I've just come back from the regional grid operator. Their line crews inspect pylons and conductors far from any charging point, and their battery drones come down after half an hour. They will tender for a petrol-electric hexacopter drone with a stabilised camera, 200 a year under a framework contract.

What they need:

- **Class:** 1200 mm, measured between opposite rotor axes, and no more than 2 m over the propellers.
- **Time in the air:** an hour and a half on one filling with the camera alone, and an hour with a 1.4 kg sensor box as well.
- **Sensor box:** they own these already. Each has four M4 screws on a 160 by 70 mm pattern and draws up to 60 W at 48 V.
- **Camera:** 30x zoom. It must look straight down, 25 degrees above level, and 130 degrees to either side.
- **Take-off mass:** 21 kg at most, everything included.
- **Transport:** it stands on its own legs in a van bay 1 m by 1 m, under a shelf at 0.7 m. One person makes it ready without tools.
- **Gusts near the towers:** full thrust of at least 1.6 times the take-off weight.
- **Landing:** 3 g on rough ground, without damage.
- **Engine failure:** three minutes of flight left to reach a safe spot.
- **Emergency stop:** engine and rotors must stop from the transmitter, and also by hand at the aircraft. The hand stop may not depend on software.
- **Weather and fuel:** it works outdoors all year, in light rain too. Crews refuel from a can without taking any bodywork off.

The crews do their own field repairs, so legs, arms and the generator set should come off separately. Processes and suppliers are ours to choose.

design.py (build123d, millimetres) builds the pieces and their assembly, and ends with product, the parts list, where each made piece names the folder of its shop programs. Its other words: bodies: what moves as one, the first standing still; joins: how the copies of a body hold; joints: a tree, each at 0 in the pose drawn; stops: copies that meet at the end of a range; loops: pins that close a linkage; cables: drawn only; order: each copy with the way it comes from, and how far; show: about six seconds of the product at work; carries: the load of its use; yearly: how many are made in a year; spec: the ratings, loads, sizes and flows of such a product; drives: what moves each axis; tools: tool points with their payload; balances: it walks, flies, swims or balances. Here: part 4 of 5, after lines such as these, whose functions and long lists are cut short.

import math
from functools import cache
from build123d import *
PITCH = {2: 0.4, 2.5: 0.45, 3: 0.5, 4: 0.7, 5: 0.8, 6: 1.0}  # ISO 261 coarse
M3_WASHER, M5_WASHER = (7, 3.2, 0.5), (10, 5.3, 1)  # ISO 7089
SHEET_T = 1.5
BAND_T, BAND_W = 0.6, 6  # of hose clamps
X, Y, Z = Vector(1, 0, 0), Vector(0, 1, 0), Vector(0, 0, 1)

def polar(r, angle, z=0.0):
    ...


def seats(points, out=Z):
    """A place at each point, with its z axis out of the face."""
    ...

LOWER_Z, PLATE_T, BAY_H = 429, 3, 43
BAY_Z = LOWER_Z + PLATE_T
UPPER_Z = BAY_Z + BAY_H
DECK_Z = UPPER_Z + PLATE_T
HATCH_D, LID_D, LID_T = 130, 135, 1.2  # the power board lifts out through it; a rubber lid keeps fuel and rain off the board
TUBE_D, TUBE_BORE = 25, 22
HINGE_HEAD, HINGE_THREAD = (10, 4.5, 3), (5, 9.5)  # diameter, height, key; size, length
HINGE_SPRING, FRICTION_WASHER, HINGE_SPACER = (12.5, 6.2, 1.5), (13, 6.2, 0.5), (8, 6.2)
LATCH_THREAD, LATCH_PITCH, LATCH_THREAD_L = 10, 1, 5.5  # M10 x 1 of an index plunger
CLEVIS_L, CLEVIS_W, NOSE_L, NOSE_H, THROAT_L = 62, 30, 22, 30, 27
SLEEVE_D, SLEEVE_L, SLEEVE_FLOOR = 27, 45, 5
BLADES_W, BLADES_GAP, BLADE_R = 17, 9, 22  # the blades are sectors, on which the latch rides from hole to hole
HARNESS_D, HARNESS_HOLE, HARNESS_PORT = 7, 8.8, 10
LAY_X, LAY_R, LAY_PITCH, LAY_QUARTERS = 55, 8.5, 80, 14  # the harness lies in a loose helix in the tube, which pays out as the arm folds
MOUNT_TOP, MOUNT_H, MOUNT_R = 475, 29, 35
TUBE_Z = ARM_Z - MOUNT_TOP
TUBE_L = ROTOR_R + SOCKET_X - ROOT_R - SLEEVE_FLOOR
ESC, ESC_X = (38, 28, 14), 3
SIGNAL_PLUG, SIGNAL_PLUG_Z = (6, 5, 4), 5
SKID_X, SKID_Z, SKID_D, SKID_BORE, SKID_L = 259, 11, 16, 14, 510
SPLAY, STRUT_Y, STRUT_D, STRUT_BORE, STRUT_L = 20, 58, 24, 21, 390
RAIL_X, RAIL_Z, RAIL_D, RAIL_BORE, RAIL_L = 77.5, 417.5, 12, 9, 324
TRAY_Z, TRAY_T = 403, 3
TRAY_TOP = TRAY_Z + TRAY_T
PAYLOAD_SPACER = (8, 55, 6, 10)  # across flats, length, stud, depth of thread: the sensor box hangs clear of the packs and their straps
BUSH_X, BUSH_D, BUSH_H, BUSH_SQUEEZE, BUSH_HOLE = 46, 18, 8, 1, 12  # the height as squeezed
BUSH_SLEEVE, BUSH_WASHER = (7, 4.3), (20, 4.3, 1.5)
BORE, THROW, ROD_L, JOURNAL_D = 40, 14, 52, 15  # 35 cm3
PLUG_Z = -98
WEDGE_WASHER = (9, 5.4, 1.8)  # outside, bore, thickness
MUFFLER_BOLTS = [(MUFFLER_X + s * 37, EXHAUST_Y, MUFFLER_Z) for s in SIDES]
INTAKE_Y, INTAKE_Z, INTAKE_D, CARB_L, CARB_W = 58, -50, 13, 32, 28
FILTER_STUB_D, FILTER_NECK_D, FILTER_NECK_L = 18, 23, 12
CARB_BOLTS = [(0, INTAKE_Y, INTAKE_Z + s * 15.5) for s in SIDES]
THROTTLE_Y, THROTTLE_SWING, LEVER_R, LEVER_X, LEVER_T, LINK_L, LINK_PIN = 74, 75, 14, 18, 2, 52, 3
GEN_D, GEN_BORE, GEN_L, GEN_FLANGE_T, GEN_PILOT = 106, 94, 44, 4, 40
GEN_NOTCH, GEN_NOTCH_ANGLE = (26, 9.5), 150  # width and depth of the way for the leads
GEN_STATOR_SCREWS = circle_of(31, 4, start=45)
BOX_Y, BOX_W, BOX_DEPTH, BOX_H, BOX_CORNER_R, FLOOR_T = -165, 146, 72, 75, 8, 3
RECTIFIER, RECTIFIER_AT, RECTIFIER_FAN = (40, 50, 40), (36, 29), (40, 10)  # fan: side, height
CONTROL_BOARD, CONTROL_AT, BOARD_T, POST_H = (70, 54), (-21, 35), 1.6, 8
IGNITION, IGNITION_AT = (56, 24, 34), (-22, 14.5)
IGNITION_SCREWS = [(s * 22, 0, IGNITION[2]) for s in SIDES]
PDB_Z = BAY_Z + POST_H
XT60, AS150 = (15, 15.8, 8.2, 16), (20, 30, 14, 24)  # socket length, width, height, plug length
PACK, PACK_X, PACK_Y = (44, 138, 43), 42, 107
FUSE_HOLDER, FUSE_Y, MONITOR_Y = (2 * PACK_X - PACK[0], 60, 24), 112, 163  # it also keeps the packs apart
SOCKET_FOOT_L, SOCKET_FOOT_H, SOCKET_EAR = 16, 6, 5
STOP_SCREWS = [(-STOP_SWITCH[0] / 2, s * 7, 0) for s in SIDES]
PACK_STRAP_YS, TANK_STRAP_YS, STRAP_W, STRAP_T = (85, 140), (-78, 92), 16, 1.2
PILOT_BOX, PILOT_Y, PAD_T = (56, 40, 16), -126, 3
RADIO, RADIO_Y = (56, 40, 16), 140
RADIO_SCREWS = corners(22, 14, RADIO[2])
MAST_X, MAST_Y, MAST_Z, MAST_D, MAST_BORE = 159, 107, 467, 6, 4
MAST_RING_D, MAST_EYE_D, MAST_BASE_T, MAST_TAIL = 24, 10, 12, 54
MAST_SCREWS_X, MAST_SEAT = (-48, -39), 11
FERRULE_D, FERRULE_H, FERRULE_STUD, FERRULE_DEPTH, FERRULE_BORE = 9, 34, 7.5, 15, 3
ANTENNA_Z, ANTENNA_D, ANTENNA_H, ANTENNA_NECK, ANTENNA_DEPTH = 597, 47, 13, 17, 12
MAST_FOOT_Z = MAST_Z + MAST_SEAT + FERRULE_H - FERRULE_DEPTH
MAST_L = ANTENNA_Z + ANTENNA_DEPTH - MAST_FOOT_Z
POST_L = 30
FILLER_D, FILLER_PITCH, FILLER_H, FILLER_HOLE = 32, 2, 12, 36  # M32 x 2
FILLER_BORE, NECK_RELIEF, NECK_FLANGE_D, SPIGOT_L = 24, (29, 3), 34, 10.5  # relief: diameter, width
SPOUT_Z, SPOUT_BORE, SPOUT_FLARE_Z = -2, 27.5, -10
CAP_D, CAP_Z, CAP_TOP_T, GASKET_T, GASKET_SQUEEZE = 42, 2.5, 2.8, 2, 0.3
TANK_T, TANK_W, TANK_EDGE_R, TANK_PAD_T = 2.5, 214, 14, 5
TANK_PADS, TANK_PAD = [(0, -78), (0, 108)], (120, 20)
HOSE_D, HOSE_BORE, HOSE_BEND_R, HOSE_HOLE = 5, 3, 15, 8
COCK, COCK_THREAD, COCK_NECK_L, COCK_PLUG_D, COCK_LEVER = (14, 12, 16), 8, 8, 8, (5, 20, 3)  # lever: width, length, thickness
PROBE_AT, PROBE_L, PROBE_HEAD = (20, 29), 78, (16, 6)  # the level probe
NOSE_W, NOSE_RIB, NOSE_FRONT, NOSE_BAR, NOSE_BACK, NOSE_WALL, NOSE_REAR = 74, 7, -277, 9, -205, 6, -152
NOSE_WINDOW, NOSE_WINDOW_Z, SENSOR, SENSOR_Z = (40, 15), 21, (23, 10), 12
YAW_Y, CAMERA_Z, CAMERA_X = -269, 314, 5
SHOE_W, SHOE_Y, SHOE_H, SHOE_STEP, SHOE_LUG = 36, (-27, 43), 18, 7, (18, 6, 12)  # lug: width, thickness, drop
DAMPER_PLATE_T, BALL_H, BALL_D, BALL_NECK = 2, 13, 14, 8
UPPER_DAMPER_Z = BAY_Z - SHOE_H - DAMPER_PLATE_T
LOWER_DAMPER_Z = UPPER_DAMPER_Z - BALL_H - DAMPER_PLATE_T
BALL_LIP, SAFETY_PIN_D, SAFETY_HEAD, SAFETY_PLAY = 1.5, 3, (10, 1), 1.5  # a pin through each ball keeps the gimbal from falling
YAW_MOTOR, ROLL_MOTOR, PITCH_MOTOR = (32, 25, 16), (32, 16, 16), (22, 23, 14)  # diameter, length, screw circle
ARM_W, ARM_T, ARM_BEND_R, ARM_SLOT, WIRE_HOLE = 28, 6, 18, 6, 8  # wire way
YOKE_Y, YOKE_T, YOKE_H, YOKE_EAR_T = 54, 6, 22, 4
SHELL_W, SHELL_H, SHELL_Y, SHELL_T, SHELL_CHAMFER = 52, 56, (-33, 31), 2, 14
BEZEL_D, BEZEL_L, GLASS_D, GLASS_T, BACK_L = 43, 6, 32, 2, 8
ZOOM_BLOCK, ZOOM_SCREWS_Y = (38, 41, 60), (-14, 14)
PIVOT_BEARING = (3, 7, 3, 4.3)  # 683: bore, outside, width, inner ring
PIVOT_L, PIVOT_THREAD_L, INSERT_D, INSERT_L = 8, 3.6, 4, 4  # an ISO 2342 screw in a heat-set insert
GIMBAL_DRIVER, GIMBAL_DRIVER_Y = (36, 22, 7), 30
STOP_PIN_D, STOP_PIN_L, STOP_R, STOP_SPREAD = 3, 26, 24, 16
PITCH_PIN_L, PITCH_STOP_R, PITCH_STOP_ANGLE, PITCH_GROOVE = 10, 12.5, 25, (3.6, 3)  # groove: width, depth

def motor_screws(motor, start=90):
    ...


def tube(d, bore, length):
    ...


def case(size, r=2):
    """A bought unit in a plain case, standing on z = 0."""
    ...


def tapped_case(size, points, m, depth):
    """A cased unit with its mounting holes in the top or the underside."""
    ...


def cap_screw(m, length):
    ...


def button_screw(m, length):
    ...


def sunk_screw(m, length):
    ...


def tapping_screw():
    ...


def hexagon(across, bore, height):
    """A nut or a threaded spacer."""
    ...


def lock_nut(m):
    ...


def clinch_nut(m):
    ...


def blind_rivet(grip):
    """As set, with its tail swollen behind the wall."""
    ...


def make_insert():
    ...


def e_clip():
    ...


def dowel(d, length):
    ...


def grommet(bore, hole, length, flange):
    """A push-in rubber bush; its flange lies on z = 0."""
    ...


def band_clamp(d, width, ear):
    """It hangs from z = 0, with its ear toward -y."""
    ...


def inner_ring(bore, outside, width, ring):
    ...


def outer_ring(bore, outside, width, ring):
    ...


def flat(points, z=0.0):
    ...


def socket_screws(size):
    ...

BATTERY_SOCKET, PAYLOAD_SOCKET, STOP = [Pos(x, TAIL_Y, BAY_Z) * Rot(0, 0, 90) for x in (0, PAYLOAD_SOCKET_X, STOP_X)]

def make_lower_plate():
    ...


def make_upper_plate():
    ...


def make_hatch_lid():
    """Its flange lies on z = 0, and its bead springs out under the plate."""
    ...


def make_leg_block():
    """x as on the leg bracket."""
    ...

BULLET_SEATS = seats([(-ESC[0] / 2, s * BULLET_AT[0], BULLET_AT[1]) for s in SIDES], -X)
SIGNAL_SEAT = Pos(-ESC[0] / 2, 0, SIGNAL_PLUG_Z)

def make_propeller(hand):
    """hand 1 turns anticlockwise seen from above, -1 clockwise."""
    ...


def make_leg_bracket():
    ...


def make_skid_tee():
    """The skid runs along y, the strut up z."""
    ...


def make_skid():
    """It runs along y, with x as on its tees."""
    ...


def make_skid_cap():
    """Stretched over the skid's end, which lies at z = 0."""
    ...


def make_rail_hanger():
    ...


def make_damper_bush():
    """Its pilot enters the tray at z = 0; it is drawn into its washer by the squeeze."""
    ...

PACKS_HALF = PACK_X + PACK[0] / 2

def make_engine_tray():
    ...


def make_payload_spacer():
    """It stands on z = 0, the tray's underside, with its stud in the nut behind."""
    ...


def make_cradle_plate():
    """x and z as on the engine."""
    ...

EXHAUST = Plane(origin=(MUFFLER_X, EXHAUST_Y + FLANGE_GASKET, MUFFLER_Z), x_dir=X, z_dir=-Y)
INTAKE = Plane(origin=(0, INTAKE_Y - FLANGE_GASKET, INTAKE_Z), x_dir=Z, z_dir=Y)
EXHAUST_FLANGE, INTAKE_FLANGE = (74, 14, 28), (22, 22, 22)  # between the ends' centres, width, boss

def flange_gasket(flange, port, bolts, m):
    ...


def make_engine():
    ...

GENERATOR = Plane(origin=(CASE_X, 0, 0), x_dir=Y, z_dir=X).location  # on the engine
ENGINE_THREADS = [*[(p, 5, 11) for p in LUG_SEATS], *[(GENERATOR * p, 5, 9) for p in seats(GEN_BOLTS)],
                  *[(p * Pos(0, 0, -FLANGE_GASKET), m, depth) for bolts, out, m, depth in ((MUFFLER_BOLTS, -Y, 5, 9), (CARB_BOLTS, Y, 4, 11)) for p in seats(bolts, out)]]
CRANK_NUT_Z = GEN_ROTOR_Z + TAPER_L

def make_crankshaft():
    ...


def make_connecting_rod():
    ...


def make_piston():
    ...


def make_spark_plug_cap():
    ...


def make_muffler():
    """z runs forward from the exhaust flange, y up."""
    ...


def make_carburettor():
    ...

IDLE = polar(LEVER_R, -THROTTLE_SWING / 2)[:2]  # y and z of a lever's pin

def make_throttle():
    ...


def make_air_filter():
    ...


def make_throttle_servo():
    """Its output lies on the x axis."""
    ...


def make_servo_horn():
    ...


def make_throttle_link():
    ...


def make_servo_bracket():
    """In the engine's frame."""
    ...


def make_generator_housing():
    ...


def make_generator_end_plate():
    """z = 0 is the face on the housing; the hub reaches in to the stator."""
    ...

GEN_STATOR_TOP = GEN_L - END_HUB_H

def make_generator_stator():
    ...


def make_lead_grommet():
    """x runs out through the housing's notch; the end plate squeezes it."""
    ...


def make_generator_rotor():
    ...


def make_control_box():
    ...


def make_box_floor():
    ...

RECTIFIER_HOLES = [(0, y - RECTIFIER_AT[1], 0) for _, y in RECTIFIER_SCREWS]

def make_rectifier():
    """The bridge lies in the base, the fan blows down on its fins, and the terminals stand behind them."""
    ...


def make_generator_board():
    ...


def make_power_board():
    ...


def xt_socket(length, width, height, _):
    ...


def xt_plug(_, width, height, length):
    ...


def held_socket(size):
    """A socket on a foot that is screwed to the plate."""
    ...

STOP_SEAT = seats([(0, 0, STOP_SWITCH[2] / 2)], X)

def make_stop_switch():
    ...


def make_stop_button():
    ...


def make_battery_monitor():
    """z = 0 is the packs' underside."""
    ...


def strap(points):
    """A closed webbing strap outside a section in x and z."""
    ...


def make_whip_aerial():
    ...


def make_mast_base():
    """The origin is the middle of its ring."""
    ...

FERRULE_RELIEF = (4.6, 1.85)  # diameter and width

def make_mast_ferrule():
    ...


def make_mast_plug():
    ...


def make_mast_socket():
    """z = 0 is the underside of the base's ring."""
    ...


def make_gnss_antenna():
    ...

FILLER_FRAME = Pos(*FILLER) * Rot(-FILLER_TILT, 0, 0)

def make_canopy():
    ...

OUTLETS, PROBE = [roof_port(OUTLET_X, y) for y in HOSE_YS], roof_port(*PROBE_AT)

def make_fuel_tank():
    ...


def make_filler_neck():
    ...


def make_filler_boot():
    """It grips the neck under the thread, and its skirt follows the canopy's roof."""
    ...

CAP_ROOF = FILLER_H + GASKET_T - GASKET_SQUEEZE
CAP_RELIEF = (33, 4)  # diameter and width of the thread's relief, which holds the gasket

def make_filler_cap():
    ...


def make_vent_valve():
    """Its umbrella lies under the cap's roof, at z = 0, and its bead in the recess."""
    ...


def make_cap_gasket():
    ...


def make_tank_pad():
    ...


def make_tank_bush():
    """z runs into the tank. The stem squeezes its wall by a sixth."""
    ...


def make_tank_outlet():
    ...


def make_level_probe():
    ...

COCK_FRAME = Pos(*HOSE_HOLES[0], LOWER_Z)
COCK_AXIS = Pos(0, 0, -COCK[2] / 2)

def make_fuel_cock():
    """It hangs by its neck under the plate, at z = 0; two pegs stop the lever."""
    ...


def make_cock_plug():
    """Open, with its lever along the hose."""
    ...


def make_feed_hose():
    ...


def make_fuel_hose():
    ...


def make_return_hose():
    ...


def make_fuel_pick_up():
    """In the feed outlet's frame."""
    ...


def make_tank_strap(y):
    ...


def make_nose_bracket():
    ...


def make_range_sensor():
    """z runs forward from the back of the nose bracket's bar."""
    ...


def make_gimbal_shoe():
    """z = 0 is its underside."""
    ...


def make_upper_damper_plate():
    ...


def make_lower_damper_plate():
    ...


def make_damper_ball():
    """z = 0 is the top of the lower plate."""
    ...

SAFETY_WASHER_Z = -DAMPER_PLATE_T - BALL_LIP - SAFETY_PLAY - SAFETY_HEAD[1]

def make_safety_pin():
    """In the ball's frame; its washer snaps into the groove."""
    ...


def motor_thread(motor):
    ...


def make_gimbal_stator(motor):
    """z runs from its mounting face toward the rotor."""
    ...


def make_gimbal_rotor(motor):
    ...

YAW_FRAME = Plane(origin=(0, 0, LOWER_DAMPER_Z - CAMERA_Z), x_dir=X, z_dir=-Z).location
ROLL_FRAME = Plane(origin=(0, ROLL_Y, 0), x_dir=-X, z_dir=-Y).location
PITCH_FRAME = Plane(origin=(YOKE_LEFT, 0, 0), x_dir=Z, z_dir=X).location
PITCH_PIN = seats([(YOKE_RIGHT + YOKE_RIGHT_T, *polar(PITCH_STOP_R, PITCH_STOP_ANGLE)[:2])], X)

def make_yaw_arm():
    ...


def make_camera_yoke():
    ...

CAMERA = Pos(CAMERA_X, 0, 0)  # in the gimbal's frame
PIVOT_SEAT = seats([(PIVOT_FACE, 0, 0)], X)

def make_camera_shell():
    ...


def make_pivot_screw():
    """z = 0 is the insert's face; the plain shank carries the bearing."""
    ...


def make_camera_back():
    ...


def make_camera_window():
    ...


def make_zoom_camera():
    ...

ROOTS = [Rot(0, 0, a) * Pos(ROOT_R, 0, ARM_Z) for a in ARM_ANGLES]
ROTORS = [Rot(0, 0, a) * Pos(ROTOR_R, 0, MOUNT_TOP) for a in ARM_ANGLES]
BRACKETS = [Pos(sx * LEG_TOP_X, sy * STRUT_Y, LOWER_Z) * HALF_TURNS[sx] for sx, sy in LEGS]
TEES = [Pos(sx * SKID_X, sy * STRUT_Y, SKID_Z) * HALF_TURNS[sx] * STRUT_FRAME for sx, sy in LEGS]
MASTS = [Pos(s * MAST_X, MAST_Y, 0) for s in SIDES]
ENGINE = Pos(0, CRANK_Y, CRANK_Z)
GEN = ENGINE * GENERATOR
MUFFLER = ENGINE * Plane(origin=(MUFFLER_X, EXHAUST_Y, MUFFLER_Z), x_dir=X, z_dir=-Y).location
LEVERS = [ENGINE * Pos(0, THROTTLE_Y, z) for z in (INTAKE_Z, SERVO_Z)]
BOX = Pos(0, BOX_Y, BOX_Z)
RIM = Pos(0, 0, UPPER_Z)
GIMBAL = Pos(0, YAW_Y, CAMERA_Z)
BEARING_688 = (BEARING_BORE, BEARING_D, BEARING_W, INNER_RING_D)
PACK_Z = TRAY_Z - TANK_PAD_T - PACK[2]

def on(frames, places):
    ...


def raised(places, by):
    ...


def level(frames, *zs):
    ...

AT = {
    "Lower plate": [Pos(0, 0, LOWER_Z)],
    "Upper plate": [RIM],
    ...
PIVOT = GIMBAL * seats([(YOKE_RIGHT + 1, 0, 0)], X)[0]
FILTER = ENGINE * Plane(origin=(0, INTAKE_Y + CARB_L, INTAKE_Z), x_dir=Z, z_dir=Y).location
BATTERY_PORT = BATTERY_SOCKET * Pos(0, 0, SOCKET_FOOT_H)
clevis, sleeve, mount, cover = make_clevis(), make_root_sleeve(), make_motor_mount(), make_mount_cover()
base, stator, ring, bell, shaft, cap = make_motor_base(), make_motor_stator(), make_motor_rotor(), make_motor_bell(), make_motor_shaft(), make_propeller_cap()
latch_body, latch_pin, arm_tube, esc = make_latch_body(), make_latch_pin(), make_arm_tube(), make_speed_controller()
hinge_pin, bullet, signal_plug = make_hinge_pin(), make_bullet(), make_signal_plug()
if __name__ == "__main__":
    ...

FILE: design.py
    leg_block, bracket, tee, skid_cap = make_leg_block(), make_leg_bracket(), make_skid_tee(), make_skid_cap()
    strut, skid = tube(STRUT_D, STRUT_BORE, STRUT_L), make_skid()
    hanger, rail, bush, cradle = make_rail_hanger(), tube(RAIL_D, RAIL_BORE, RAIL_L), make_damper_bush(), make_cradle_plate()
    pack, pack_strap = case(PACK, 4), strap([(-PACKS_HALF, PACK_Z), (PACKS_HALF, PACK_Z), (PACKS_HALF, TRAY_TOP), (-PACKS_HALF, TRAY_TOP)])
    whip, mast_base, ferrule, mast, antenna = make_whip_aerial(), make_mast_base(), make_mast_ferrule(), tube(MAST_D, MAST_BORE, MAST_L), make_gnss_antenna()
    mast_plug, mast_socket, pad, tank_bush, outlet = make_mast_plug(), make_mast_socket(), make_tank_pad(), make_tank_bush(), make_tank_outlet()
    ball, safety_pin = make_damper_ball(), make_safety_pin()
    assembly = Compound(children=[
        AT["Lower plate"][0] * make_lower_plate(),  # Lower plate-1
        RIM * make_upper_plate(),  # Upper plate-1
        Pos(0, 0, DECK_Z) * make_hatch_lid(),  # Hatch lid-1
        *[p * clevis for p in ROOTS],  # Clevis
        *[p * button_screw(3, 10) for p in AT["Clevis lower screw"]],  # Clevis lower screw, thread lock
        *[p * button_screw(3, 10) for p in AT["Clevis upper screw"]],  # Clevis upper screw, thread lock
        *[p * hinge_pin for p in AT["Hinge pin"]],  # Hinge pin
        *[p * tube(*HINGE_SPRING) for p in AT["Hinge disc springs"]],  # Hinge disc springs
        *[p * tube(*FRICTION_WASHER) for p in AT["Friction washer"]],  # Friction washer
        *[p * tube(*HINGE_SPACER, BLADES_GAP) for p in AT["Hinge spacer"]],  # Hinge spacer
        *[p * tube(*M5_WASHER) for p in AT["Hinge washer"]],  # Hinge washer
        *[p * lock_nut(5) for p in AT["Hinge nut"]],  # Hinge nut
        *[p * latch_body for p in AT["Latch"]],  # Latch body
        *[p * latch_pin for p in AT["Latch"]],  # Latch pin
        *[p * sleeve for p in ROOTS],  # Root sleeve
        *[p * grommet(HARNESS_D + 0.4, HARNESS_HOLE, 6, 12) for p in AT["Sleeve grommet"]],  # Sleeve grommet
        *[p * arm_tube for p in ROOTS],  # Arm tube
        *[p * blind_rivet((SLEEVE_D - TUBE_BORE) / 2) for p in AT["Sleeve rivet"]],  # Sleeve rivet
        *[p * mount for p in ROTORS[0::2]],  # Red motor mount
        *[p * mount for p in ROTORS[1::2]],  # Black motor mount
        *[p * grommet(HARNESS_D + 0.4, HARNESS_PORT, 6, 14) for p in AT["Harness grommet"]],  # Harness grommet
        *[p * blind_rivet(MOUNT_H + TUBE_Z - TUBE_BORE / 2) for p in AT["Mount rivet"]],  # Mount rivet
        *[p * cover for p in AT["Mount cover"]],  # Mount cover
        *[p * button_screw(3, 8) for p in AT["Cover screw"]],  # Cover screw, thread lock
        *[p * esc for p in AT["Speed controller"]],  # Speed controller
        *[p * bullet for p in on(AT["Speed controller"], BULLET_SEATS)],  # Bullet plug
        *[p * signal_plug for p in on(AT["Speed controller"], [SIGNAL_SEAT])],  # Signal plug
        *[p * base for p in ROTORS],  # Motor base
        *[p * button_screw(4, 10) for p in AT["Motor screw"]],  # Motor screw, thread lock
        *[p * stator for p in ROTORS],  # Motor stator
        *[p * outer_ring(*BEARING_688) for p in AT["Motor bearing"]],  # Motor bearing outer ring
        *[p * inner_ring(*BEARING_688) for p in AT["Motor bearing"]],  # Motor bearing inner ring
        *[p * ring for p in ROTORS],  # Motor rotor
        *[p * bell for p in ROTORS],  # Motor bell
        *[p * shaft for p in ROTORS],  # Motor shaft
        *[p * button_screw(5, 8) for p in AT["Shaft screw"]],  # Shaft screw, thread lock
        *[p * make_propeller(-1) for p in AT["Propeller"][0::2]],  # Propeller CW
        *[p * make_propeller(1) for p in AT["Propeller"][1::2]],  # Propeller CCW
        *[p * cap for p in AT["Propeller cap"]],  # Propeller cap
        *[p * sunk_screw(3, 20) for p in AT["Propeller screw"]],  # Propeller screw, thread lock
        *[p * leg_block for p in AT["Leg block"]],  # Leg block
        *[p * cap_screw(4, 60) for p in AT["Leg screw"]],  # Leg screw, thread lock
        *[p * bracket for p in BRACKETS],  # Leg bracket
        *[p * cap_screw(3, 10) for p in AT["Strut pinch screw"]],  # Strut pinch screw, thread lock
        *[p * strut for p in AT["Strut"]],  # Strut
        *[p * tee for p in TEES],  # Skid tee
        *[p * button_screw(3, 25) for p in AT["Tee screw"]],  # Tee screw
        *[p * lock_nut(3) for p in AT["Tee nut"]],  # Tee nut
        *[p * skid for p in AT["Skid"]],  # Skid
        *[p * skid_cap for p in AT["Skid cap"]],  # Skid cap
        *[p * hanger for p in AT["Rail hanger"]],  # Rail hanger
        *[p * button_screw(3, 10) for p in AT["Hanger screw"]],  # Hanger screw, thread lock
        *[p * button_screw(3, 20) for p in AT["Rail clamp screw"]],  # Rail clamp screw, thread lock
        *[p * rail for p in AT["Rail"]],  # Rail
        Pos(0, 0, TRAY_Z) * make_engine_tray(),  # Engine tray-1
        *[p * clinch_nut(4) for p in AT["Payload nut"]],  # Payload nut
        *[p * make_payload_spacer() for p in AT["Payload spacer"]],  # Payload spacer, thread lock
        *[p * bush for p in AT["Damper bush"]],  # Damper bush
        *[p * tube(*BUSH_SLEEVE, 2 * BUSH_H + TRAY_T) for p in AT["Damper sleeve"]],  # Damper sleeve
        *[p * tube(*BUSH_WASHER) for p in AT["Damper washer"]],  # Damper washer
        *[p * cradle for p in AT["Cradle plate"]],  # Cradle plate
        *[p * button_screw(4, 30) for p in AT["Cradle screw"]],  # Cradle screw, thread lock
        *[p * cap_screw(5, 16) for p in AT["Engine bolt"]],  # Engine bolt, thread lock
        ENGINE * make_engine(),  # Engine-1
        ENGINE * make_crankshaft(),  # Crankshaft-1
        ENGINE * Pos(0, 0, -THROW) * make_connecting_rod(),  # Connecting rod-1
        ENGINE * Pos(0, 0, -THROW - ROD_L) * make_piston(),  # Piston-1
        ENGINE * Pos(0, 0, PLUG_Z) * make_spark_plug_cap(),  # Spark plug cap-1
        MUFFLER * make_muffler(),  # Muffler-1
        ENGINE * EXHAUST.location * flange_gasket(EXHAUST_FLANGE, 20, MUFFLER_BOLTS, 5),  # Exhaust gasket-1
        *[p * tube(*WEDGE_WASHER) for p in AT["Wedge-lock washer"]],  # Wedge-lock washer
        *[p * cap_screw(5, 14) for p in AT["Muffler bolt"]],  # Muffler bolt
        ENGINE * INTAKE.location * flange_gasket(INTAKE_FLANGE, INTAKE_D, CARB_BOLTS, 4),  # Intake gasket-1
        ENGINE * make_carburettor(),  # Carburettor-1
        LEVERS[0] * make_throttle(),  # Throttle-1
        *[p * cap_screw(4, 40) for p in AT["Carburettor bolt"]],  # Carburettor bolt, thread lock
        FILTER * make_air_filter(),  # Air filter-1
        FILTER * Pos(0, 0, FILTER_NECK_L - 1) * band_clamp(FILTER_NECK_D - 0.4, BAND_W, 7),  # Filter clamp-1
        ENGINE * make_servo_bracket(),  # Servo bracket-1
        *[p * button_screw(3, 8) for p in AT["Servo bracket screw"]],  # Servo bracket screw, thread lock
        LEVERS[1] * make_throttle_servo(),  # Throttle servo-1
        LEVERS[1] * make_servo_horn(),  # Servo horn-1
        *[p * cap_screw(2, 5) for p in AT["Servo screw"]],  # Servo screw, thread lock
        LEVERS[0] * Plane(origin=(LEVER_X + LEVER_T + 0.1, *IDLE), x_dir=Z, z_dir=X).location * make_throttle_link(),  # Throttle link-1
        *[p * e_clip() for p in AT["Link clip"]],  # Link clip
        GEN * make_generator_housing(),  # Generator housing-1
        *[p * button_screw(5, 12) for p in AT["Generator bolt"]],  # Generator bolt, thread lock
        GEN * make_generator_rotor(),  # Generator rotor-1
        GEN * Pos(0, 0, CRANK_NUT_Z) * hexagon(13, 8, 6.8),  # Crank nut, thread lock-1
        GEN * make_generator_stator(),  # Generator stator-1
        GEN * Rot(0, 0, GEN_NOTCH_ANGLE) * make_lead_grommet(),  # Lead grommet-1
        GEN * Pos(0, 0, GEN_L) * make_generator_end_plate(),  # Generator end plate-1
        *[p * button_screw(4, 20) for p in AT["Stator screw"]],  # Stator screw, thread lock
        *[p * button_screw(3, 8) for p in AT["End plate screw"]],  # End plate screw, thread lock
        BOX * make_control_box(),  # Control box-1
        *[p * clinch_nut(3) for p in AT["Clinch nut"]],  # Clinch nut
        BOX * make_box_floor(),  # Box floor-1
        *[p * button_screw(3, 8) for p in AT["Box floor screw"]],  # Box floor screw, thread lock
        *[p * button_screw(3, 8) for p in AT["Box screw"]],  # Box screw, thread lock
        BOX * Pos(*RECTIFIER_AT) * make_rectifier(),  # Rectifier-1
        *[p * button_screw(4, 10) for p in AT["Rectifier screw"]],  # Rectifier screw, thread lock
        BOX * Pos(*IGNITION_AT, BOX_H - IGNITION[2]) * tapped_case(IGNITION, IGNITION_SCREWS, 3, 6),  # Ignition unit-1
        *[p * button_screw(3, 8) for p in AT["Ignition screw"]],  # Ignition screw, thread lock
        BOX * Pos(*CONTROL_AT, POST_H) * make_generator_board(),  # Generator board-1
        Pos(0, 0, PDB_Z) * make_power_board(),  # Power board-1
        *[p * hexagon(5.5, 3, POST_H) for p in AT["Board post"]],  # Board post
        *[p * button_screw(3, 6) for p in AT["Post screw"]],  # Post screw, thread lock
        *[p * button_screw(3, 6) for p in AT["Board screw"]],  # Board screw, thread lock
        *[p * xt_socket(*XT60) for p in AT["Arm port"]],  # Arm socket
        *[p * xt_plug(*XT60) for p in AT["Arm port"]],  # Arm plug
        *[p * xt_socket(*AS150) for p in AT["Main port"]],  # Main socket
        *[p * xt_plug(*AS150) for p in AT["Main port"]],  # Main plug
        BATTERY_SOCKET * held_socket(AS150),  # Battery socket-1
        PAYLOAD_SOCKET * held_socket(XT60),  # Payload socket-1
        STOP * make_stop_switch(),  # Stop switch-1
        STOP * STOP_SEAT[0] * make_stop_button(),  # Stop button-1
        *[p * button_screw(3, 8) for p in AT["Socket screw"]],  # Socket screw, thread lock
        BATTERY_PORT * xt_plug(*AS150),  # Battery plug-1
        *[p * pack for p in AT["Battery"]],  # Battery
        Pos(0, FUSE_Y, PACK_Z) * case(FUSE_HOLDER),  # Battery fuse-1
        Pos(0, MONITOR_Y, PACK_Z) * make_battery_monitor(),  # Battery monitor-1
        *[Pos(0, y, TRAY_Z - TANK_PAD_T) * pad for y in PACK_STRAP_YS],  # Battery pad
        *[Pos(0, y) * pack_strap for y in PACK_STRAP_YS],  # Battery strap
        Pos(0, PILOT_Y, DECK_Z) * case((*PILOT_BOX[:2], PAD_T)),  # Damping pad-1
        Pos(0, PILOT_Y, DECK_Z + PAD_T) * case(PILOT_BOX),  # Flight controller-1
        Pos(0, RADIO_Y, UPPER_Z - RADIO[2]) * tapped_case(RADIO, RADIO_SCREWS, 3, 6),  # Radio and video link-1
        *[p * button_screw(3, 8) for p in AT["Radio screw"]],  # Radio screw, thread lock
        *[p * whip for p in AT["Whip aerial"]],  # Whip aerial
        *[p * hexagon(10, 6, 3.2) for p in raised(AT["Whip aerial"], PLATE_T)],  # Aerial nut, thread lock
        *[p * mast_base for p in AT["Mast base"]],  # Mast base
        *[p * mast_socket for p in level(MASTS, MAST_Z - MAST_RING_D / 2)],  # Mast socket
        *[p * mast_plug for p in level(MASTS, MAST_Z + MAST_SEAT)],  # Mast plug
        *[p * button_screw(3, 10) for p in AT["Mast screw"]],  # Mast screw, thread lock
        *[p * ferrule for p in level(MASTS, MAST_Z + MAST_SEAT)],  # Mast ferrule
        *[p * mast for p in level(MASTS, MAST_FOOT_Z)],  # Mast
        *[p * antenna for p in level(MASTS, ANTENNA_Z)],  # GNSS antenna
        *[Pos(*p, DECK_Z) * pad for p in TANK_PADS],  # Tank pad
        RIM * make_fuel_tank(),  # Fuel tank-1
        *[p * tank_bush for p in AT["Tank bush"]],  # Tank bush
        *[RIM * p * outlet for p in OUTLETS],  # Tank outlet
        RIM * OUTLETS[0] * make_fuel_pick_up(),  # Fuel pick-up-1
        RIM * PROBE * make_level_probe(),  # Level probe-1
        make_feed_hose(),  # Feed hose-1
        COCK_FRAME * make_fuel_cock(),  # Fuel cock-1
        COCK_FRAME * COCK_AXIS * make_cock_plug(),  # Cock plug-1
        COCK_FRAME * Pos(0, 0, PLATE_T) * hexagon(13, COCK_THREAD, 4),  # Cock nut, thread lock-1
        make_fuel_hose(),  # Fuel hose-1
        make_return_hose(),  # Return hose-1
        *[p * band_clamp(HOSE_D - 0.2, 4, 3) for p in AT["Hose clip"]],  # Hose clip
        *[p * grommet(HOSE_D + 0.2, HOSE_HOLE, 5, 11) for p in AT["Hose grommet"]],  # Hose grommet
        RIM * Pos(0, TANK_STRAP_YS[0]) * make_tank_strap(TANK_STRAP_YS[0]),  # Front tank strap-1
        RIM * Pos(0, TANK_STRAP_YS[1]) * make_tank_strap(TANK_STRAP_YS[1]),  # Rear tank strap-1
        RIM * FILLER_FRAME * make_filler_neck(),  # Filler neck-1
        RIM * FILLER_FRAME * Pos(0, 0, SPOUT_Z - 1) * band_clamp(FILLER_D, BAND_W, 7),  # Spout clamp-1
        RIM * FILLER_FRAME * make_filler_cap(),  # Filler cap-1
        RIM * FILLER_FRAME * Pos(0, 0, CAP_ROOF - GASKET_T) * make_cap_gasket(),  # Cap gasket-1
        RIM * FILLER_FRAME * Pos(0, 0, CAP_ROOF) * make_vent_valve(),  # Vent valve-1
        RIM * make_canopy(),  # Canopy-1
        RIM * FILLER_FRAME * make_filler_boot(),  # Filler boot-1
        *[p * hexagon(5.5, 3, POST_L) for p in AT["Canopy post"]],  # Canopy post
        *[p * button_screw(3, 10) for p in AT["Canopy post screw"]],  # Canopy post screw, thread lock
        *[p * tube(*M3_WASHER) for p in AT["Canopy washer"]],  # Canopy washer
        *[p * button_screw(3, 8) for p in AT["Canopy screw"]],  # Canopy screw, nylon patch
        Pos(0, 0, BAY_Z) * make_nose_bracket(),  # Nose bracket-1
        *[p * button_screw(3, 10) for p in AT["Nose screw"]],  # Nose screw, thread lock
        Plane(origin=(0, NOSE_FRONT + NOSE_BAR, BAY_Z + SENSOR_Z), x_dir=X, z_dir=-Y).location * make_range_sensor(),  # Range sensor-1
        Pos(0, YAW_Y, BAY_Z - SHOE_H) * make_gimbal_shoe(),  # Gimbal shoe-1
        Pos(0, YAW_Y, UPPER_DAMPER_Z) * make_upper_damper_plate(),  # Upper damper plate-1
        *[p * button_screw(3, 25) for p in AT["Shoe screw"]],  # Shoe screw, thread lock
        *[p * ball for p in AT["Damper ball"]],  # Damper ball
        *[p * safety_pin for p in AT["Damper ball"]],  # Safety pin
        *[p * tube(SAFETY_HEAD[0], SAFETY_PIN_D - 0.55, SAFETY_HEAD[1]) for p in raised(AT["Damper ball"], SAFETY_WASHER_Z)],  # Safety washer
        Pos(0, YAW_Y, LOWER_DAMPER_Z) * make_lower_damper_plate(),  # Lower damper plate-1
        Pos(0, YAW_Y + GIMBAL_DRIVER_Y, LOWER_DAMPER_Z + DAMPER_PLATE_T) * case(GIMBAL_DRIVER),  # Gimbal driver-1
        GIMBAL * YAW_FRAME * make_gimbal_stator(YAW_MOTOR),  # Yaw motor stator-1
        GIMBAL * YAW_FRAME * make_gimbal_rotor(YAW_MOTOR),  # Yaw motor rotor-1
        *[p * cap_screw(2.5, 6) for p in AT["Yaw motor screw"]],  # Yaw motor screw, thread lock
        GIMBAL * make_yaw_arm(),  # Yaw arm-1
        *[p * button_screw(2.5, 10) for p in AT["Yaw arm screw"]],  # Yaw arm screw, thread lock
        *[p * dowel(STOP_PIN_D, STOP_PIN_L) for p in raised(AT["Stop pin"], -STOP_PIN_L)],  # Stop pin
        *[p * hexagon(5.5, 3, POST_H) for p in AT["Stop post"]],  # Stop post
        *[p * button_screw(3, 8) for p in AT["Stop post screw"]],  # Stop post screw, thread lock
        GIMBAL * ROLL_FRAME * make_gimbal_stator(ROLL_MOTOR),  # Roll motor stator-1
        GIMBAL * ROLL_FRAME * make_gimbal_rotor(ROLL_MOTOR),  # Roll motor rotor-1
        GIMBAL * make_camera_yoke(),  # Camera yoke-1
        GIMBAL * PITCH_PIN[0] * Pos(0, 0, -PITCH_PIN_L) * dowel(STOP_PIN_D, PITCH_PIN_L),  # Pitch stop pin-1
        GIMBAL * seats([(0, YOKE_Y, 0)], Y)[0] * tube(WIRE_HOLE + 0.2, WIRE_HOLE - 1.2, YOKE_T),  # Yoke bush-1
        *[p * button_screw(2.5, 10) for p in AT["Yoke screw"]],  # Yoke screw, thread lock
        GIMBAL * PITCH_FRAME * make_gimbal_stator(PITCH_MOTOR),  # Pitch motor stator-1
        GIMBAL * PITCH_FRAME * make_gimbal_rotor(PITCH_MOTOR),  # Pitch motor rotor-1
        *[p * cap_screw(2, 8) for p in AT["Pitch motor screw"]],  # Pitch motor screw, thread lock
        PIVOT * outer_ring(*PIVOT_BEARING),  # Pivot bearing outer ring-1
        PIVOT * inner_ring(*PIVOT_BEARING),  # Pivot bearing inner ring-1
        GIMBAL * CAMERA * PIVOT_SEAT[0] * make_insert(),  # Pivot insert-1
        GIMBAL * CAMERA * PIVOT_SEAT[0] * make_pivot_screw(),  # Pivot screw, thread lock-1
        GIMBAL * CAMERA * make_camera_shell(),  # Camera shell-1
        *[p * cap_screw(2, 6) for p in AT["Shell screw"]],  # Shell screw, thread lock
        GIMBAL * CAMERA * seats([(0, SHELL_Y[0] - BEZEL_L + GLASS_T + 2, 0)], -Y)[0] * make_camera_window(),  # Camera window-1
        GIMBAL * CAMERA * make_zoom_camera(),  # Zoom camera-1
        *[p * button_screw(2.5, 12) for p in AT["Zoom block screw"]],  # Zoom block screw, thread lock
        GIMBAL * CAMERA * make_camera_back(),  # Camera back-1
        *[p * tapping_screw() for p in AT["Camera back screw"]],  # Camera back screw
    ])


# ================================================================ the product
SCREWS = {
    "ISO7380 M2.5x10": ["Yaw arm screw", "Yoke screw"],
    "ISO7380 M2.5x12": ["Zoom block screw"],
    "ISO7380 M3x6": ["Post screw", "Board screw"],
    "ISO7380 M3x8": ["Cover screw", "Stop post screw", "Servo bracket screw", "End plate screw", "Box floor screw", "Box screw", "Canopy screw", "Ignition screw",
                     "Socket screw", "Radio screw"],
    "ISO7380 M3x10": ["Clevis lower screw", "Clevis upper screw", "Hanger screw", "Mast screw", "Canopy post screw", "Nose screw"],
    "ISO7380 M3x20": ["Rail clamp screw"],
    "ISO7380 M3x25": ["Shoe screw", "Tee screw"],
    "ISO7380 M4x10": ["Motor screw", "Rectifier screw"],
    "ISO7380 M4x20": ["Stator screw"],
    "ISO7380 M4x30": ["Cradle screw"],
    "ISO7380 M5x8": ["Shaft screw"],
    "ISO7380 M5x12": ["Generator bolt"],
    "ISO10642 M3x20": ["Propeller screw"],
    "ISO4762 M2x5": ["Servo screw"],
    "ISO4762 M2x6": ["Shell screw"],
    "ISO4762 M2x8": ["Pitch motor screw"],
    "ISO4762 M2.5x6": ["Yaw motor screw"],
    "ISO4762 M3x10": ["Strut pinch screw"],
    "ISO4762 M4x40": ["Carburettor bolt"],
    "ISO4762 M4x60": ["Leg screw"],
    "ISO4762 M5x14": ["Muffler bolt"],
    "ISO4762 M5x16": ["Engine bolt"],
}
# All of it shakes with the engine, so the pivot screw, the payload spacers and the crank, aerial and cock nuts get thread lock too. It would not bear the muffler's heat, and would craze the canopy.
LOCKS = {**{name: ", thread lock" for name in (*sum(SCREWS.values(), []), "Pivot screw", "Payload spacer", "Crank nut", "Aerial nut", "Cock nut")},
         "Muffler bolt": "", "Tee screw": "", "Canopy screw": ", nylon patch"}


def names(piece, *numbers):
    return [f"{piece}{LOCKS.get(piece, '')}-{n}" for n in numbers]


def first(piece, count, skip=0):
    return names(piece, *range(skip + 1, skip + count + 1))


def share(piece, each, k):
    """The copies of a piece that belong to the k-th arm, leg or side."""
    return first(piece, each, k * each)


def xyz(v):
    return [round(c, 4) for c in v]


def point(frame, *p):
    return xyz((frame * Pos(*p)).position)


def way(frame, v=Z):
    return xyz((frame * Pos(v)).position - frame.position)


def put(copies, direction, travel=40, **more):
    return {"put": [copies] if isinstance(copies, str) else copies, "from": xyz(direction), "travel": travel, **more}


def drive_in(piece, numbers=None, travel=30):
    """Steps that bring screws or pins in along their own axes."""
    places, ways = AT[piece], {}
    for n in numbers or range(1, len(places) + 1):
        ways.setdefault(tuple(way(places[n - 1])), []).extend(names(piece, n))
    return [put(copies, direction, travel) for direction, copies in ways.items()]


def nth(each, k):
    return range(k * each + 1, (k + 1) * each + 1)


def group(name, start, *steps):
    return {"group": name, "steps": [{"put": [start]}, *steps]}


def made(folder, material, finish, **more):
    return {"folder": folder, "material": material, "finish": finish, **more}


def bought(name, finish, material, grams, **more):
    return {"bought": name, "finish": finish, "material": material, "grams": grams, **more}


def screw(size, finish="blackened steel"):
    return {"bought": size, "finish": finish, "material": "stainless steel 304"}


def thread(place, d, depth, male=False, pitch=None):
    return {"male": male, "d": d, "pitch": pitch or PITCH[d], "from": point(place, 0, 0, 0), "to": point(place, 0, 0, -depth)}


def motor_unit(motor, title, grams, end):
    d, length, _ = motor
    places = seats(flat(motor_screws(motor), length)) if end else seats(motor_screws(motor), -Z)
    return bought(f"{title} gimbal motor {d} x {length}, brushless 12 V 3 W, hollow shaft, magnetic encoder", DARK, ALLOY, grams,
                  threads=[thread(p, motor_thread(motor), 4.5) for p in places])


def cable(d, finish, body, *route, frame=Location()):
    """A cable along a line of points, its corners bent to three diameters; a word among them names the next body."""
    points = []
    for item in route:
        if isinstance(item, str):
            body = item
        else:
            points.append((body, (frame * Pos(*item)).position))
    runs = [(b[1] - a[1]).normalized() for a, b in zip(points, points[1:])]
    through = [[points[0][0], xyz(points[0][1]), xyz(runs[0])]]
    for (body, p), before, after in zip(points[1:], runs, runs[1:]):
        reach = 3.1 * d * math.tan(math.radians(before.get_angle(after)) / 2)
        through += [[body, xyz(p - before * reach), xyz(before)], [body, xyz(p + after * reach), xyz(after)]] if reach > 0.01 else [[body, xyz(p), xyz(after)]]
    return {"d": d, "finish": finish, "through": [*through, [points[-1][0], xyz(points[-1][1]), xyz(runs[-1])]]}


ALLOY = "aluminium 6061-T6"
LAMINATE = "phenolic laminate"
CANOPY_SHEET = "ASA"
BLACK, DARK, SLATE, GREY, RED = [f"{colour} anodised aluminium" for colour in ("#1e1e20", "#3a3a3c", "#4c4c4e", "#707173", "#c8201e")]
CARBON, WHITE = "#3c3c3e plastic", "#f0f0f0 plastic"
BRIGHT, RUBBER, POWER, FUEL = "aluminium", "black rubber", "#c0281e plastic", "#d8d060 plastic"
ARMS = range(len(ROOTS))
SENSE = [(-1, 1)[k % 2] for k in ARMS]  # neighbours turn opposite ways, as flight needs, so every second propeller is the mirror image of the others
PARKED = [(87, 99)[k % 2] for k in ARMS]  # folded, each blade lies under its neighbour's

MOUNTS = [f"{('Red', 'Black')[k % 2]} motor mount-{k // 2 + 1}" for k in ARMS]
PROPELLERS = [f"Propeller {('CW', 'CCW')[k % 2]}-{k // 2 + 1}" for k in ARMS]
ENGINE_UNIT = "two-stroke petrol engine 35 cm3, 3.0 kW at 8000 rpm, fan-cooled, with Hall pick-up and head thermistor"
ROTOR_UNIT = "frameless outrunner motor 7510, 135 rpm/V, 48 V 900 W, sensorless"
GENERATOR_UNIT = "frameless outrunner motor 8120 as starter-generator, 48 V 2.7 kW at 8000 rpm, with fan vanes and winding thermistor"
PLUNGER_UNIT = "index plunger M10 x 1, hardened pin 6, stroke 6, sprung"
STOP_UNIT = "latching stop button 20 mm, one break and one make contact, 24 V 3 A, sealed, in a screw-down case"
COCK_UNIT = "bulkhead fuel cock M8, quarter turn, FKM seals, barbed for 3 mm hose"
CARB_UNIT = "diaphragm carburettor, 13 mm bore, with primer and return"
SAFETY_UNIT = "anti-drop pin 3 x 22 with snap washer, for damper balls"
SERVO_UNIT = "mini servo 5 V 3 W, 0.4 N m, with potentiometer"

PIECES = {
    "Lower plate": made("lower_plate", LAMINATE, "#202022 plastic"),
    "Upper plate": made("upper_plate", LAMINATE, "#202022 plastic"),
    "Clevis": made("clevis", ALLOY, DARK),
    "Root sleeve": made("root_sleeve", ALLOY, GREY),
    "Red motor mount": made("motor_mount", ALLOY, RED),
    "Black motor mount": made("motor_mount", ALLOY, DARK),
    "Mount cover": made("mount_cover", "aluminium 5052-H32", DARK),
    "Motor base": made("motor_base", ALLOY, BLACK),
    "Motor bell": made("motor_bell", ALLOY, SLATE),
    "Motor shaft": made("motor_shaft", "stainless steel 303", "stainless steel"),
    "Propeller cap": made("propeller_cap", ALLOY, DARK),
    "Leg block": made("leg_block", ALLOY, BLACK),
    "Leg bracket": made("leg_bracket", ALLOY, DARK),
    "Skid tee": made("skid_tee", ALLOY, DARK),
    "Skid cap": made("skid_cap", "rubber EPDM", "#3a3a3c rubber"),
    "Rail hanger": made("rail_hanger", ALLOY, BLACK),
    "Engine tray": made("engine_tray", ALLOY, DARK),
    "Cradle plate": made("cradle_plate", ALLOY, BLACK),
    "Servo bracket": made("servo_bracket", "aluminium 5052-H32", BLACK),
    "Throttle link": made("throttle_link", "stainless steel 304", "stainless steel"),
    "Generator housing": made("generator_housing", ALLOY, BLACK),
    "Generator end plate": made("generator_end_plate", ALLOY, BLACK),
    "Control box": made("control_box", "aluminium 5052-H32", DARK),
    "Box floor": made("box_floor", "aluminium 5052-H32", DARK),
    "Generator board": made("generator_board", "FR4", "green"),
    "Power board": made("power_board", "FR4", "green"),
    "Mast base": made("mast_base", ALLOY, GREY),
    "Mast ferrule": made("mast_ferrule", ALLOY, "#f0f0f0 paint", threads=[thread(Pos(0, 0, -FERRULE_RELIEF[1]), 6, FERRULE_STUD - FERRULE_RELIEF[1], True)]),
    "Tank pad": made("tank_pad", "rubber NBR", RUBBER),
    "Battery pad": made("tank_pad", "rubber NBR", RUBBER),
    "Filler boot": made("filler_boot", "rubber NBR", "#3a3a3c rubber"),
    "Fuel tank": made("fuel_tank", "HDPE", "#e8e6dc plastic"),
    "Filler neck": made("filler_neck", ALLOY, DARK, threads=[thread(Pos(0, 0, FILLER_H), FILLER_D, FILLER_H - NECK_RELIEF[1], True, FILLER_PITCH)]),
    "Filler cap": made("filler_cap", ALLOY, SLATE,
                       threads=[thread(Pos(0, 0, CAP_ROOF - CAP_RELIEF[1]), FILLER_D, CAP_ROOF - CAP_RELIEF[1] - CAP_Z, False, FILLER_PITCH)]),
    "Cap gasket": made("cap_gasket", "rubber FKM", RUBBER),
    "Canopy": made("canopy", CANOPY_SHEET, "#3c3c3e paint"),
    "Nose bracket": made("nose_bracket", ALLOY, SLATE),
    "Gimbal shoe": made("gimbal_shoe", ALLOY, BRIGHT),
    "Upper damper plate": made("upper_damper_plate", LAMINATE, CARBON),
    "Lower damper plate": made("lower_damper_plate", LAMINATE, CARBON),
    "Yaw arm": made("yaw_arm", ALLOY, BLACK),
    "Camera yoke": made("camera_yoke", ALLOY, DARK),
    "Camera shell": made("camera_shell", "PA12", "#444446 plastic"),
    "Camera back": made("camera_back", "PA12", "#444446 plastic"),
    "Arm tube": bought(f"roll-wrapped carbon fibre tube {TUBE_D} x {TUBE_BORE} x {TUBE_L}, cross-drilled", CARBON, "carbon fibre", 63),
    "Strut": bought(f"roll-wrapped carbon fibre tube {STRUT_D} x {STRUT_BORE} x {STRUT_L}", CARBON, "carbon fibre", 64),
    "Skid": bought(f"roll-wrapped carbon fibre tube {SKID_D} x {SKID_BORE} x {SKID_L}, cross-drilled", CARBON, "carbon fibre", 37),
    "Rail": bought(f"roll-wrapped carbon fibre tube {RAIL_D} x {RAIL_BORE} x {RAIL_L}", CARBON, "carbon fibre", 25),
    "Mast": bought(f"glass fibre tube {MAST_D} x {MAST_BORE} x {MAST_L}", WHITE, "glass fibre", 3),
    "Propeller CW": bought("carbon propeller 21 inch, clockwise", CARBON, "carbon fibre", 58),
    "Propeller CCW": bought("carbon propeller 21 inch, counter-clockwise", CARBON, "carbon fibre", 58),
    "Latch body": bought(PLUNGER_UNIT, "stainless steel", "stainless steel 303", 9, threads=[thread(Pos(), LATCH_THREAD, LATCH_THREAD_L, True, LATCH_PITCH)]),
    "Latch pin": bought(PLUNGER_UNIT, "blackened steel", "stainless steel 420", 7),
    "Hinge pin": bought("shoulder screw ISO 7379 6 x 30, M5, grade 12.9, zinc flake", "blackened steel", "alloy steel 42CrMo4", 10,
                        threads=[thread(Pos(0, 0, -CLEVIS_W), *HINGE_THREAD, True)]),
    "Hinge disc springs": bought("two nested disc springs DIN 2093 A 12.5, stainless", "stainless steel", "stainless spring steel 301", 1),
    "Friction washer": bought("bronze thrust washer 6.2 x 13 x 0.5", "bronze", "phosphor bronze", 0.45),
    "Hinge spacer": bought("plain spacer 6.2 x 8 x 9", BRIGHT, ALLOY, 0.5),
    "Sleeve rivet": bought("blind rivet ISO 15983 3.2 x 6, stainless", "blackened steel", "stainless steel 304", 0.5, set=True),
    "Mount rivet": bought("blind rivet ISO 15983 3.2 x 8, stainless", "blackened steel", "stainless steel 304", 0.6, set=True),
    "Speed controller": bought("brushless speed controller 14S 60 V 40 A, potted, CAN, with inhibit input", "black plastic", ALLOY, 40),
    "Bullet plug": bought("gold bullet plug 3.5 mm, 40 A, sleeved", "black plastic", "brass C360", 0.8),
    "Signal plug": bought("three-pin latching plug, 1.25 mm pitch", WHITE, "PA6", 0.1),
    "Motor stator": bought(ROTOR_UNIT, "copper", "electrical steel M270-35A", 175),
    "Motor rotor": bought(ROTOR_UNIT, "#3a3a3c paint", "mild steel S235", 74),
    "Motor bearing outer ring": {"bought": "BEARING 688"},
    "Motor bearing inner ring": {"bought": "BEARING 688"},
    "Pivot bearing outer ring": {"bought": "BEARING 683"},
    "Pivot bearing inner ring": {"bought": "BEARING 683"},
    "Damper bush": bought("half of a two-piece vibration mount 18 x 9, silicone, 12 N/mm", RUBBER, "silicone", 2),
    "Damper sleeve": bought("plain spacer 4.3 x 7 x 19", BRIGHT, ALLOY, 1.2),
    "Damper washer": bought("snubbing washer 4.3 x 20 x 1.5", "stainless steel", "stainless steel 304", 3.5),
    "Harness grommet": bought("push-in cable grommet 7 x 10 x 6", RUBBER, "rubber EPDM", 0.4),
    "Sleeve grommet": bought("push-in cable grommet 7 x 9 x 6", RUBBER, "rubber EPDM", 0.2),
    "Hatch lid": bought(f"blanking grommet for a {HATCH_D} mm hole in 3 mm plate", RUBBER, "rubber NBR", 24),
    "Mast socket": bought("MMCX bulkhead socket, press-in", "brass", "brass C360", 1.5),
    "Mast plug": bought("MMCX plug, press-in", "brass", "brass C360", 0.6),
    "Hose grommet": bought("push-in grommet 5 x 8 x 5", RUBBER, "rubber NBR", 0.2),
    "Lead grommet": bought("four-way cable grommet 26 x 10 x 7 for three 5.5 mm leads and one of 2", RUBBER, "silicone", 1.5),
    "Safety pin": bought(SAFETY_UNIT, "black plastic", "PA6", 0.3),
    "Safety washer": bought(SAFETY_UNIT, "black plastic", "PA6", 0.1),
    "Yoke bush": bought("cable bush 7 x 8 x 6", RUBBER, "rubber EPDM", 0.1),
    "Damper ball": bought("gimbal damper ball 14 x 13, 40 Shore A", "#77787a rubber", "silicone", 2),
    "Engine": bought(ENGINE_UNIT, "#2c2c2e paint", "aluminium A380", 1380, threads=[thread(p, m, depth) for p, m, depth in ENGINE_THREADS]),
    "Crankshaft": bought(ENGINE_UNIT, "steel", "alloy steel 42CrMo4", 490, threads=[thread(GENERATOR * Pos(0, 0, CRANK_NUT_Z + 9.5), 8, 10, True, 1.25)]),
    "Connecting rod": bought(ENGINE_UNIT, "steel", "case-hardening steel 16MnCr5", 30),
    "Piston": bought(ENGINE_UNIT, BRIGHT, "aluminium A356", 60),
    "Spark plug cap": bought("shielded spark plug cap for an M10 x 1 plug", RUBBER, "silicone", 12),
    "Muffler": bought("canister muffler 62 x 119 with heat shield", "#48484a paint", "stainless steel 304", 250),
    "Exhaust gasket": bought("graphite exhaust gasket, 1 thick, holes 74 apart", "#55555a paint", "graphite", 2),
    "Wedge-lock washer": bought("wedge-lock washer pair M5, 5.4 x 9 x 1.8", "stainless steel", "stainless steel 316", 0.5),
    "Intake gasket": bought("carburettor gasket, 1 thick, holes 31 apart", "#55555a paint", "aramid fibre", 1),
    "Filter clamp": bought("spring band hose clamp 23 x 6", "stainless steel", "stainless spring steel 301", 3),
    "Carburettor": bought(CARB_UNIT, BRIGHT, "aluminium A380", 120),
    "Throttle": bought(CARB_UNIT, "brass", "brass C360", 6),
    "Air filter": bought("push-on air filter 52 x 42", "#55555a rubber", "rubber NBR", 35),
    "Throttle servo": bought(SERVO_UNIT, "black plastic", "PA6-GF30", 22),
    "Servo horn": bought(SERVO_UNIT, RED, ALLOY, 2),
    "Generator rotor": bought(GENERATOR_UNIT, "steel", "mild steel S235", 350),
    "Generator stator": bought(GENERATOR_UNIT, "copper", "electrical steel M270-35A", 600,
                               threads=[thread(p, 4, 11) for p in seats(flat(GEN_STATOR_SCREWS, GEN_STATOR_TOP))]),
    "Rectifier": bought("synchronous three-phase rectifier and starter bridge 100 V 80 A, on a heat sink with a 12 V 2 W fan", "black plastic", ALLOY, 150,
                        threads=[thread(p, 4, 9) for p in seats(RECTIFIER_HOLES, -Z)]),
    "Ignition unit": bought("capacitor-discharge ignition 12 V 6 W, potted", BRIGHT, ALLOY, 105, threads=[thread(p, 3, 6) for p in seats(IGNITION_SCREWS)]),
    "Battery": bought("lithium polymer pack 6S 22.2 V 4 Ah 45C, with protection and thermistor", "#26262a plastic", "PVC", 580),
    "Battery fuse": bought("MIDI bolt-down fuse 125 A 58 V in a sealed in-line holder", "black plastic", "PA6", 35),
    "Battery monitor": bought("battery monitor and balancer 12S, CAN, with 200 A Hall sensor and two thermistor inputs", "black plastic", "ABS", 25),
    "Battery socket": bought("AS150U socket 70 A, 150 A peak, four signal pins, in a screw-down holder", "black plastic", "PA6", 20,
                             threads=[thread(p, 3, SOCKET_FOOT_H) for p in seats(socket_screws(AS150), -Z)]),
    "Battery plug": bought("AS150U anti-spark plug 70 A, 150 A peak, four signal pins", "black plastic", "PA6", 16),
    "Payload socket": bought("XT60 socket 30 A, in a screw-down holder", "#e0b020 plastic", "PA6", 7,
                             threads=[thread(p, 3, SOCKET_FOOT_H) for p in seats(socket_screws(XT60), -Z)]),
    "Stop switch": bought(STOP_UNIT, "black plastic", "PA6", 14, threads=[thread(p, 3, 6) for p in seats(STOP_SCREWS, -Z)]),
    "Stop button": bought(STOP_UNIT, POWER, "PA6", 3),
    "Battery strap": bought("hook-and-loop strap 16 x 380", "black fabric", "fabric", 6, flexible=True),
    "Front tank strap": bought("hook-and-loop strap 16 x 650", "black fabric", "fabric", 10, flexible=True),
    "Rear tank strap": bought("hook-and-loop strap 16 x 700", "black fabric", "fabric", 11, flexible=True),
    "Arm socket": bought("XT60PW-F socket 30 A, 60 A peak", "#e0b020 plastic", "PA6", 4),
    "Arm plug": bought("XT60 plug 30 A, 60 A peak", "#e0b020 plastic", "PA6", 4),
    "Main socket": bought("AS150U board socket 70 A, 150 A peak", "black plastic", "PA6", 14),
    "Main plug": bought("AS150U plug 70 A, 150 A peak", "black plastic", "PA6", 16),
    "Flight controller": bought("flight controller 5 V 4 W, with inertial sensors, barometer, compass and two-antenna GNSS receiver", "black plastic", ALLOY, 65),
    "Damping pad": bought("self-adhesive damping pad 56 x 40 x 3", "black foam", "foam", 2),
    "Radio and video link": bought("radio and video link 2.4 GHz, 12 V 8 W", "black plastic", ALLOY, 70, threads=[thread(p, 3, 6) for p in seats(RADIO_SCREWS)]),
    "Whip aerial": bought("whip aerial 2.4 GHz, M6 stud", "#3a3a3c plastic", "TPE", 16, threads=[thread(Pos(0, 0, 10), 6, 10, True)]),
    "GNSS antenna": bought("active GNSS antenna 5 V 0.1 W", WHITE, "ASA", 25),
    "Tank bush": bought("fuel tank bushing 6 x 13, FKM", RUBBER, "rubber FKM", 2),
    "Tank outlet": bought("push-in tank elbow 6 mm, barbed both ways for 3 mm hose", "brass", "brass C360", 6),
    "Level probe": bought(f"capacitive fuel level probe 5 V 0.1 W, 6 x {PROBE_L}, push-in", "stainless steel", "stainless steel 304", 10),
    "Fuel cock": bought(COCK_UNIT, "brass", "brass C360", 18, threads=[thread(Pos(0, 0, COCK_NECK_L), COCK_THREAD, COCK_NECK_L, True, 1.25)]),
    "Cock plug": bought(COCK_UNIT, POWER, "acetal (POM)", 2),
    "Fuel pick-up": bought("fuel pick-up: FKM hose 3 x 5 x 100 with weighted felt filter", FUEL, "rubber FKM", 14, flexible=True),
    **{name: bought(f"FKM fuel hose 3 x 5 x {length}", FUEL, "rubber FKM", round(0.023 * length), flexible=True, tube=HOSE_D)
       for name, length in (("Feed hose", 215), ("Fuel hose", 240), ("Return hose", 480))},
    "Hose clip": bought("spring band hose clip 5 x 4", "stainless steel", "stainless spring steel 301", 0.3),
    "Vent valve": bought("two-way tank vent valve, umbrella and duckbill, FKM", RUBBER, "rubber FKM", 0.2),
    "Spout clamp": bought("one-ear hose clamp 32 x 6, stainless", "stainless steel", "stainless steel 304", 3),
    "Range sensor": bought("time-of-flight range sensor 5 V 0.4 W", "#6a6a70 plastic", "PC", 5),
    "Gimbal driver": bought("three-axis gimbal driver 12 V 2 A, cased", "black plastic", "ABS", 12),
    "Yaw motor stator": motor_unit(YAW_MOTOR, "yaw", 42, False),
    "Yaw motor rotor": motor_unit(YAW_MOTOR, "yaw", 26, True),
    "Roll motor stator": motor_unit(ROLL_MOTOR, "roll", 25, False),
    "Roll motor rotor": motor_unit(ROLL_MOTOR, "roll", 17, True),
    "Pitch motor stator": motor_unit(PITCH_MOTOR, "pitch", 17, False),
    "Pitch motor rotor": motor_unit(PITCH_MOTOR, "pitch", 12, True),
    "Zoom camera": bought("30x zoom block camera 4K, 12 V 4 W, with inertial sensor", "#5a5262 plastic", ALLOY, 170,
                          threads=[thread(p, 2.5, 6) for p in seats([(0, y, -ZOOM_BLOCK[1] / 2) for y in ZOOM_SCREWS_Y], -Z)]),
    "Camera window": bought(f"coated glass window {GLASS_D} x {GLASS_T}", "clear", "glass", 4),
    "Board post": bought("hexagon spacer M3 x 8, female", "brass", "brass C360", 1.3, threads=[thread(Pos(0, 0, POST_H), 3, POST_H)]),
    "Canopy post": bought("hexagon spacer M3 x 30, female", BRIGHT, ALLOY, 1.6, threads=[thread(Pos(0, 0, POST_L), 3, POST_L)]),
    "Payload spacer": bought("hexagon spacer M4 x 55, male-female, 6 mm stud", BRIGHT, ALLOY, 8,
                             threads=[thread(Pos(), 4, PAYLOAD_SPACER[2], True), thread(Pos(0, 0, PAYLOAD_SPACER[1]), 4, PAYLOAD_SPACER[3])]),
    "Stop post": bought("hexagon spacer M3 x 8, female", "brass", "brass C360", 1.3, threads=[thread(Pos(0, 0, POST_H), 3, POST_H)]),
    "Stop pin": screw(f"ISO2338 {STOP_PIN_D}x{STOP_PIN_L}"),
    "Pitch stop pin": screw(f"ISO2338 {STOP_PIN_D}x{PITCH_PIN_L}"),
    "Hinge washer": screw("ISO7089 M5"),
    "Hinge nut": screw("ISO7040 M5"),
    "Tee nut": screw("ISO10511 M3"),
    "Cock nut": screw("ISO4035 M8"),
    "Payload nut": screw("CLINCH M4", "stainless steel"),
    "Pivot insert": {"bought": "INSERT M3x4"},
    "Pivot screw": bought("slotted headless screw with shank, ISO 2342 M3 x 8", "stainless steel", "stainless steel 303", 0.4,
                          threads=[thread(Pos(0, 0, 0.2), 3, PIVOT_THREAD_L, True)]),
    "Canopy washer": screw("ISO7089 M3"),
    "Link clip": screw("DIN6799 2.3"),
    "Clinch nut": screw("CLINCH M3", "stainless steel"),
    "Crank nut": screw("ISO4032 M8"),
    "Aerial nut": screw("ISO4035 M6"),
    "Camera back screw": screw("TAPPING 2.2x6.5"),
    **{name: screw(size) for size, group_of in SCREWS.items() for name in group_of},
}
PIECES["Mast base"]["threads"] = [thread(Pos(0, 0, MAST_SEAT), 6, 8)]

BODIES = {"frame": ["Lower plate-1"]}
JOINS, JOINTS, STOPS, DRIVES, ORDER, CABLES = [], [], [], [], [], []
ESC_FACE, SIGNAL_Z = ESC_X - ESC[0] / 2, SHEET_T - MOUNT_H + SIGNAL_PLUG_Z
LAY = [(LAY_X + q * LAY_PITCH / 4, *polar(LAY_R if 0 < q < LAY_QUARTERS else 0, 90 * q)[:2]) for q in range(LAY_QUARTERS + 1)]
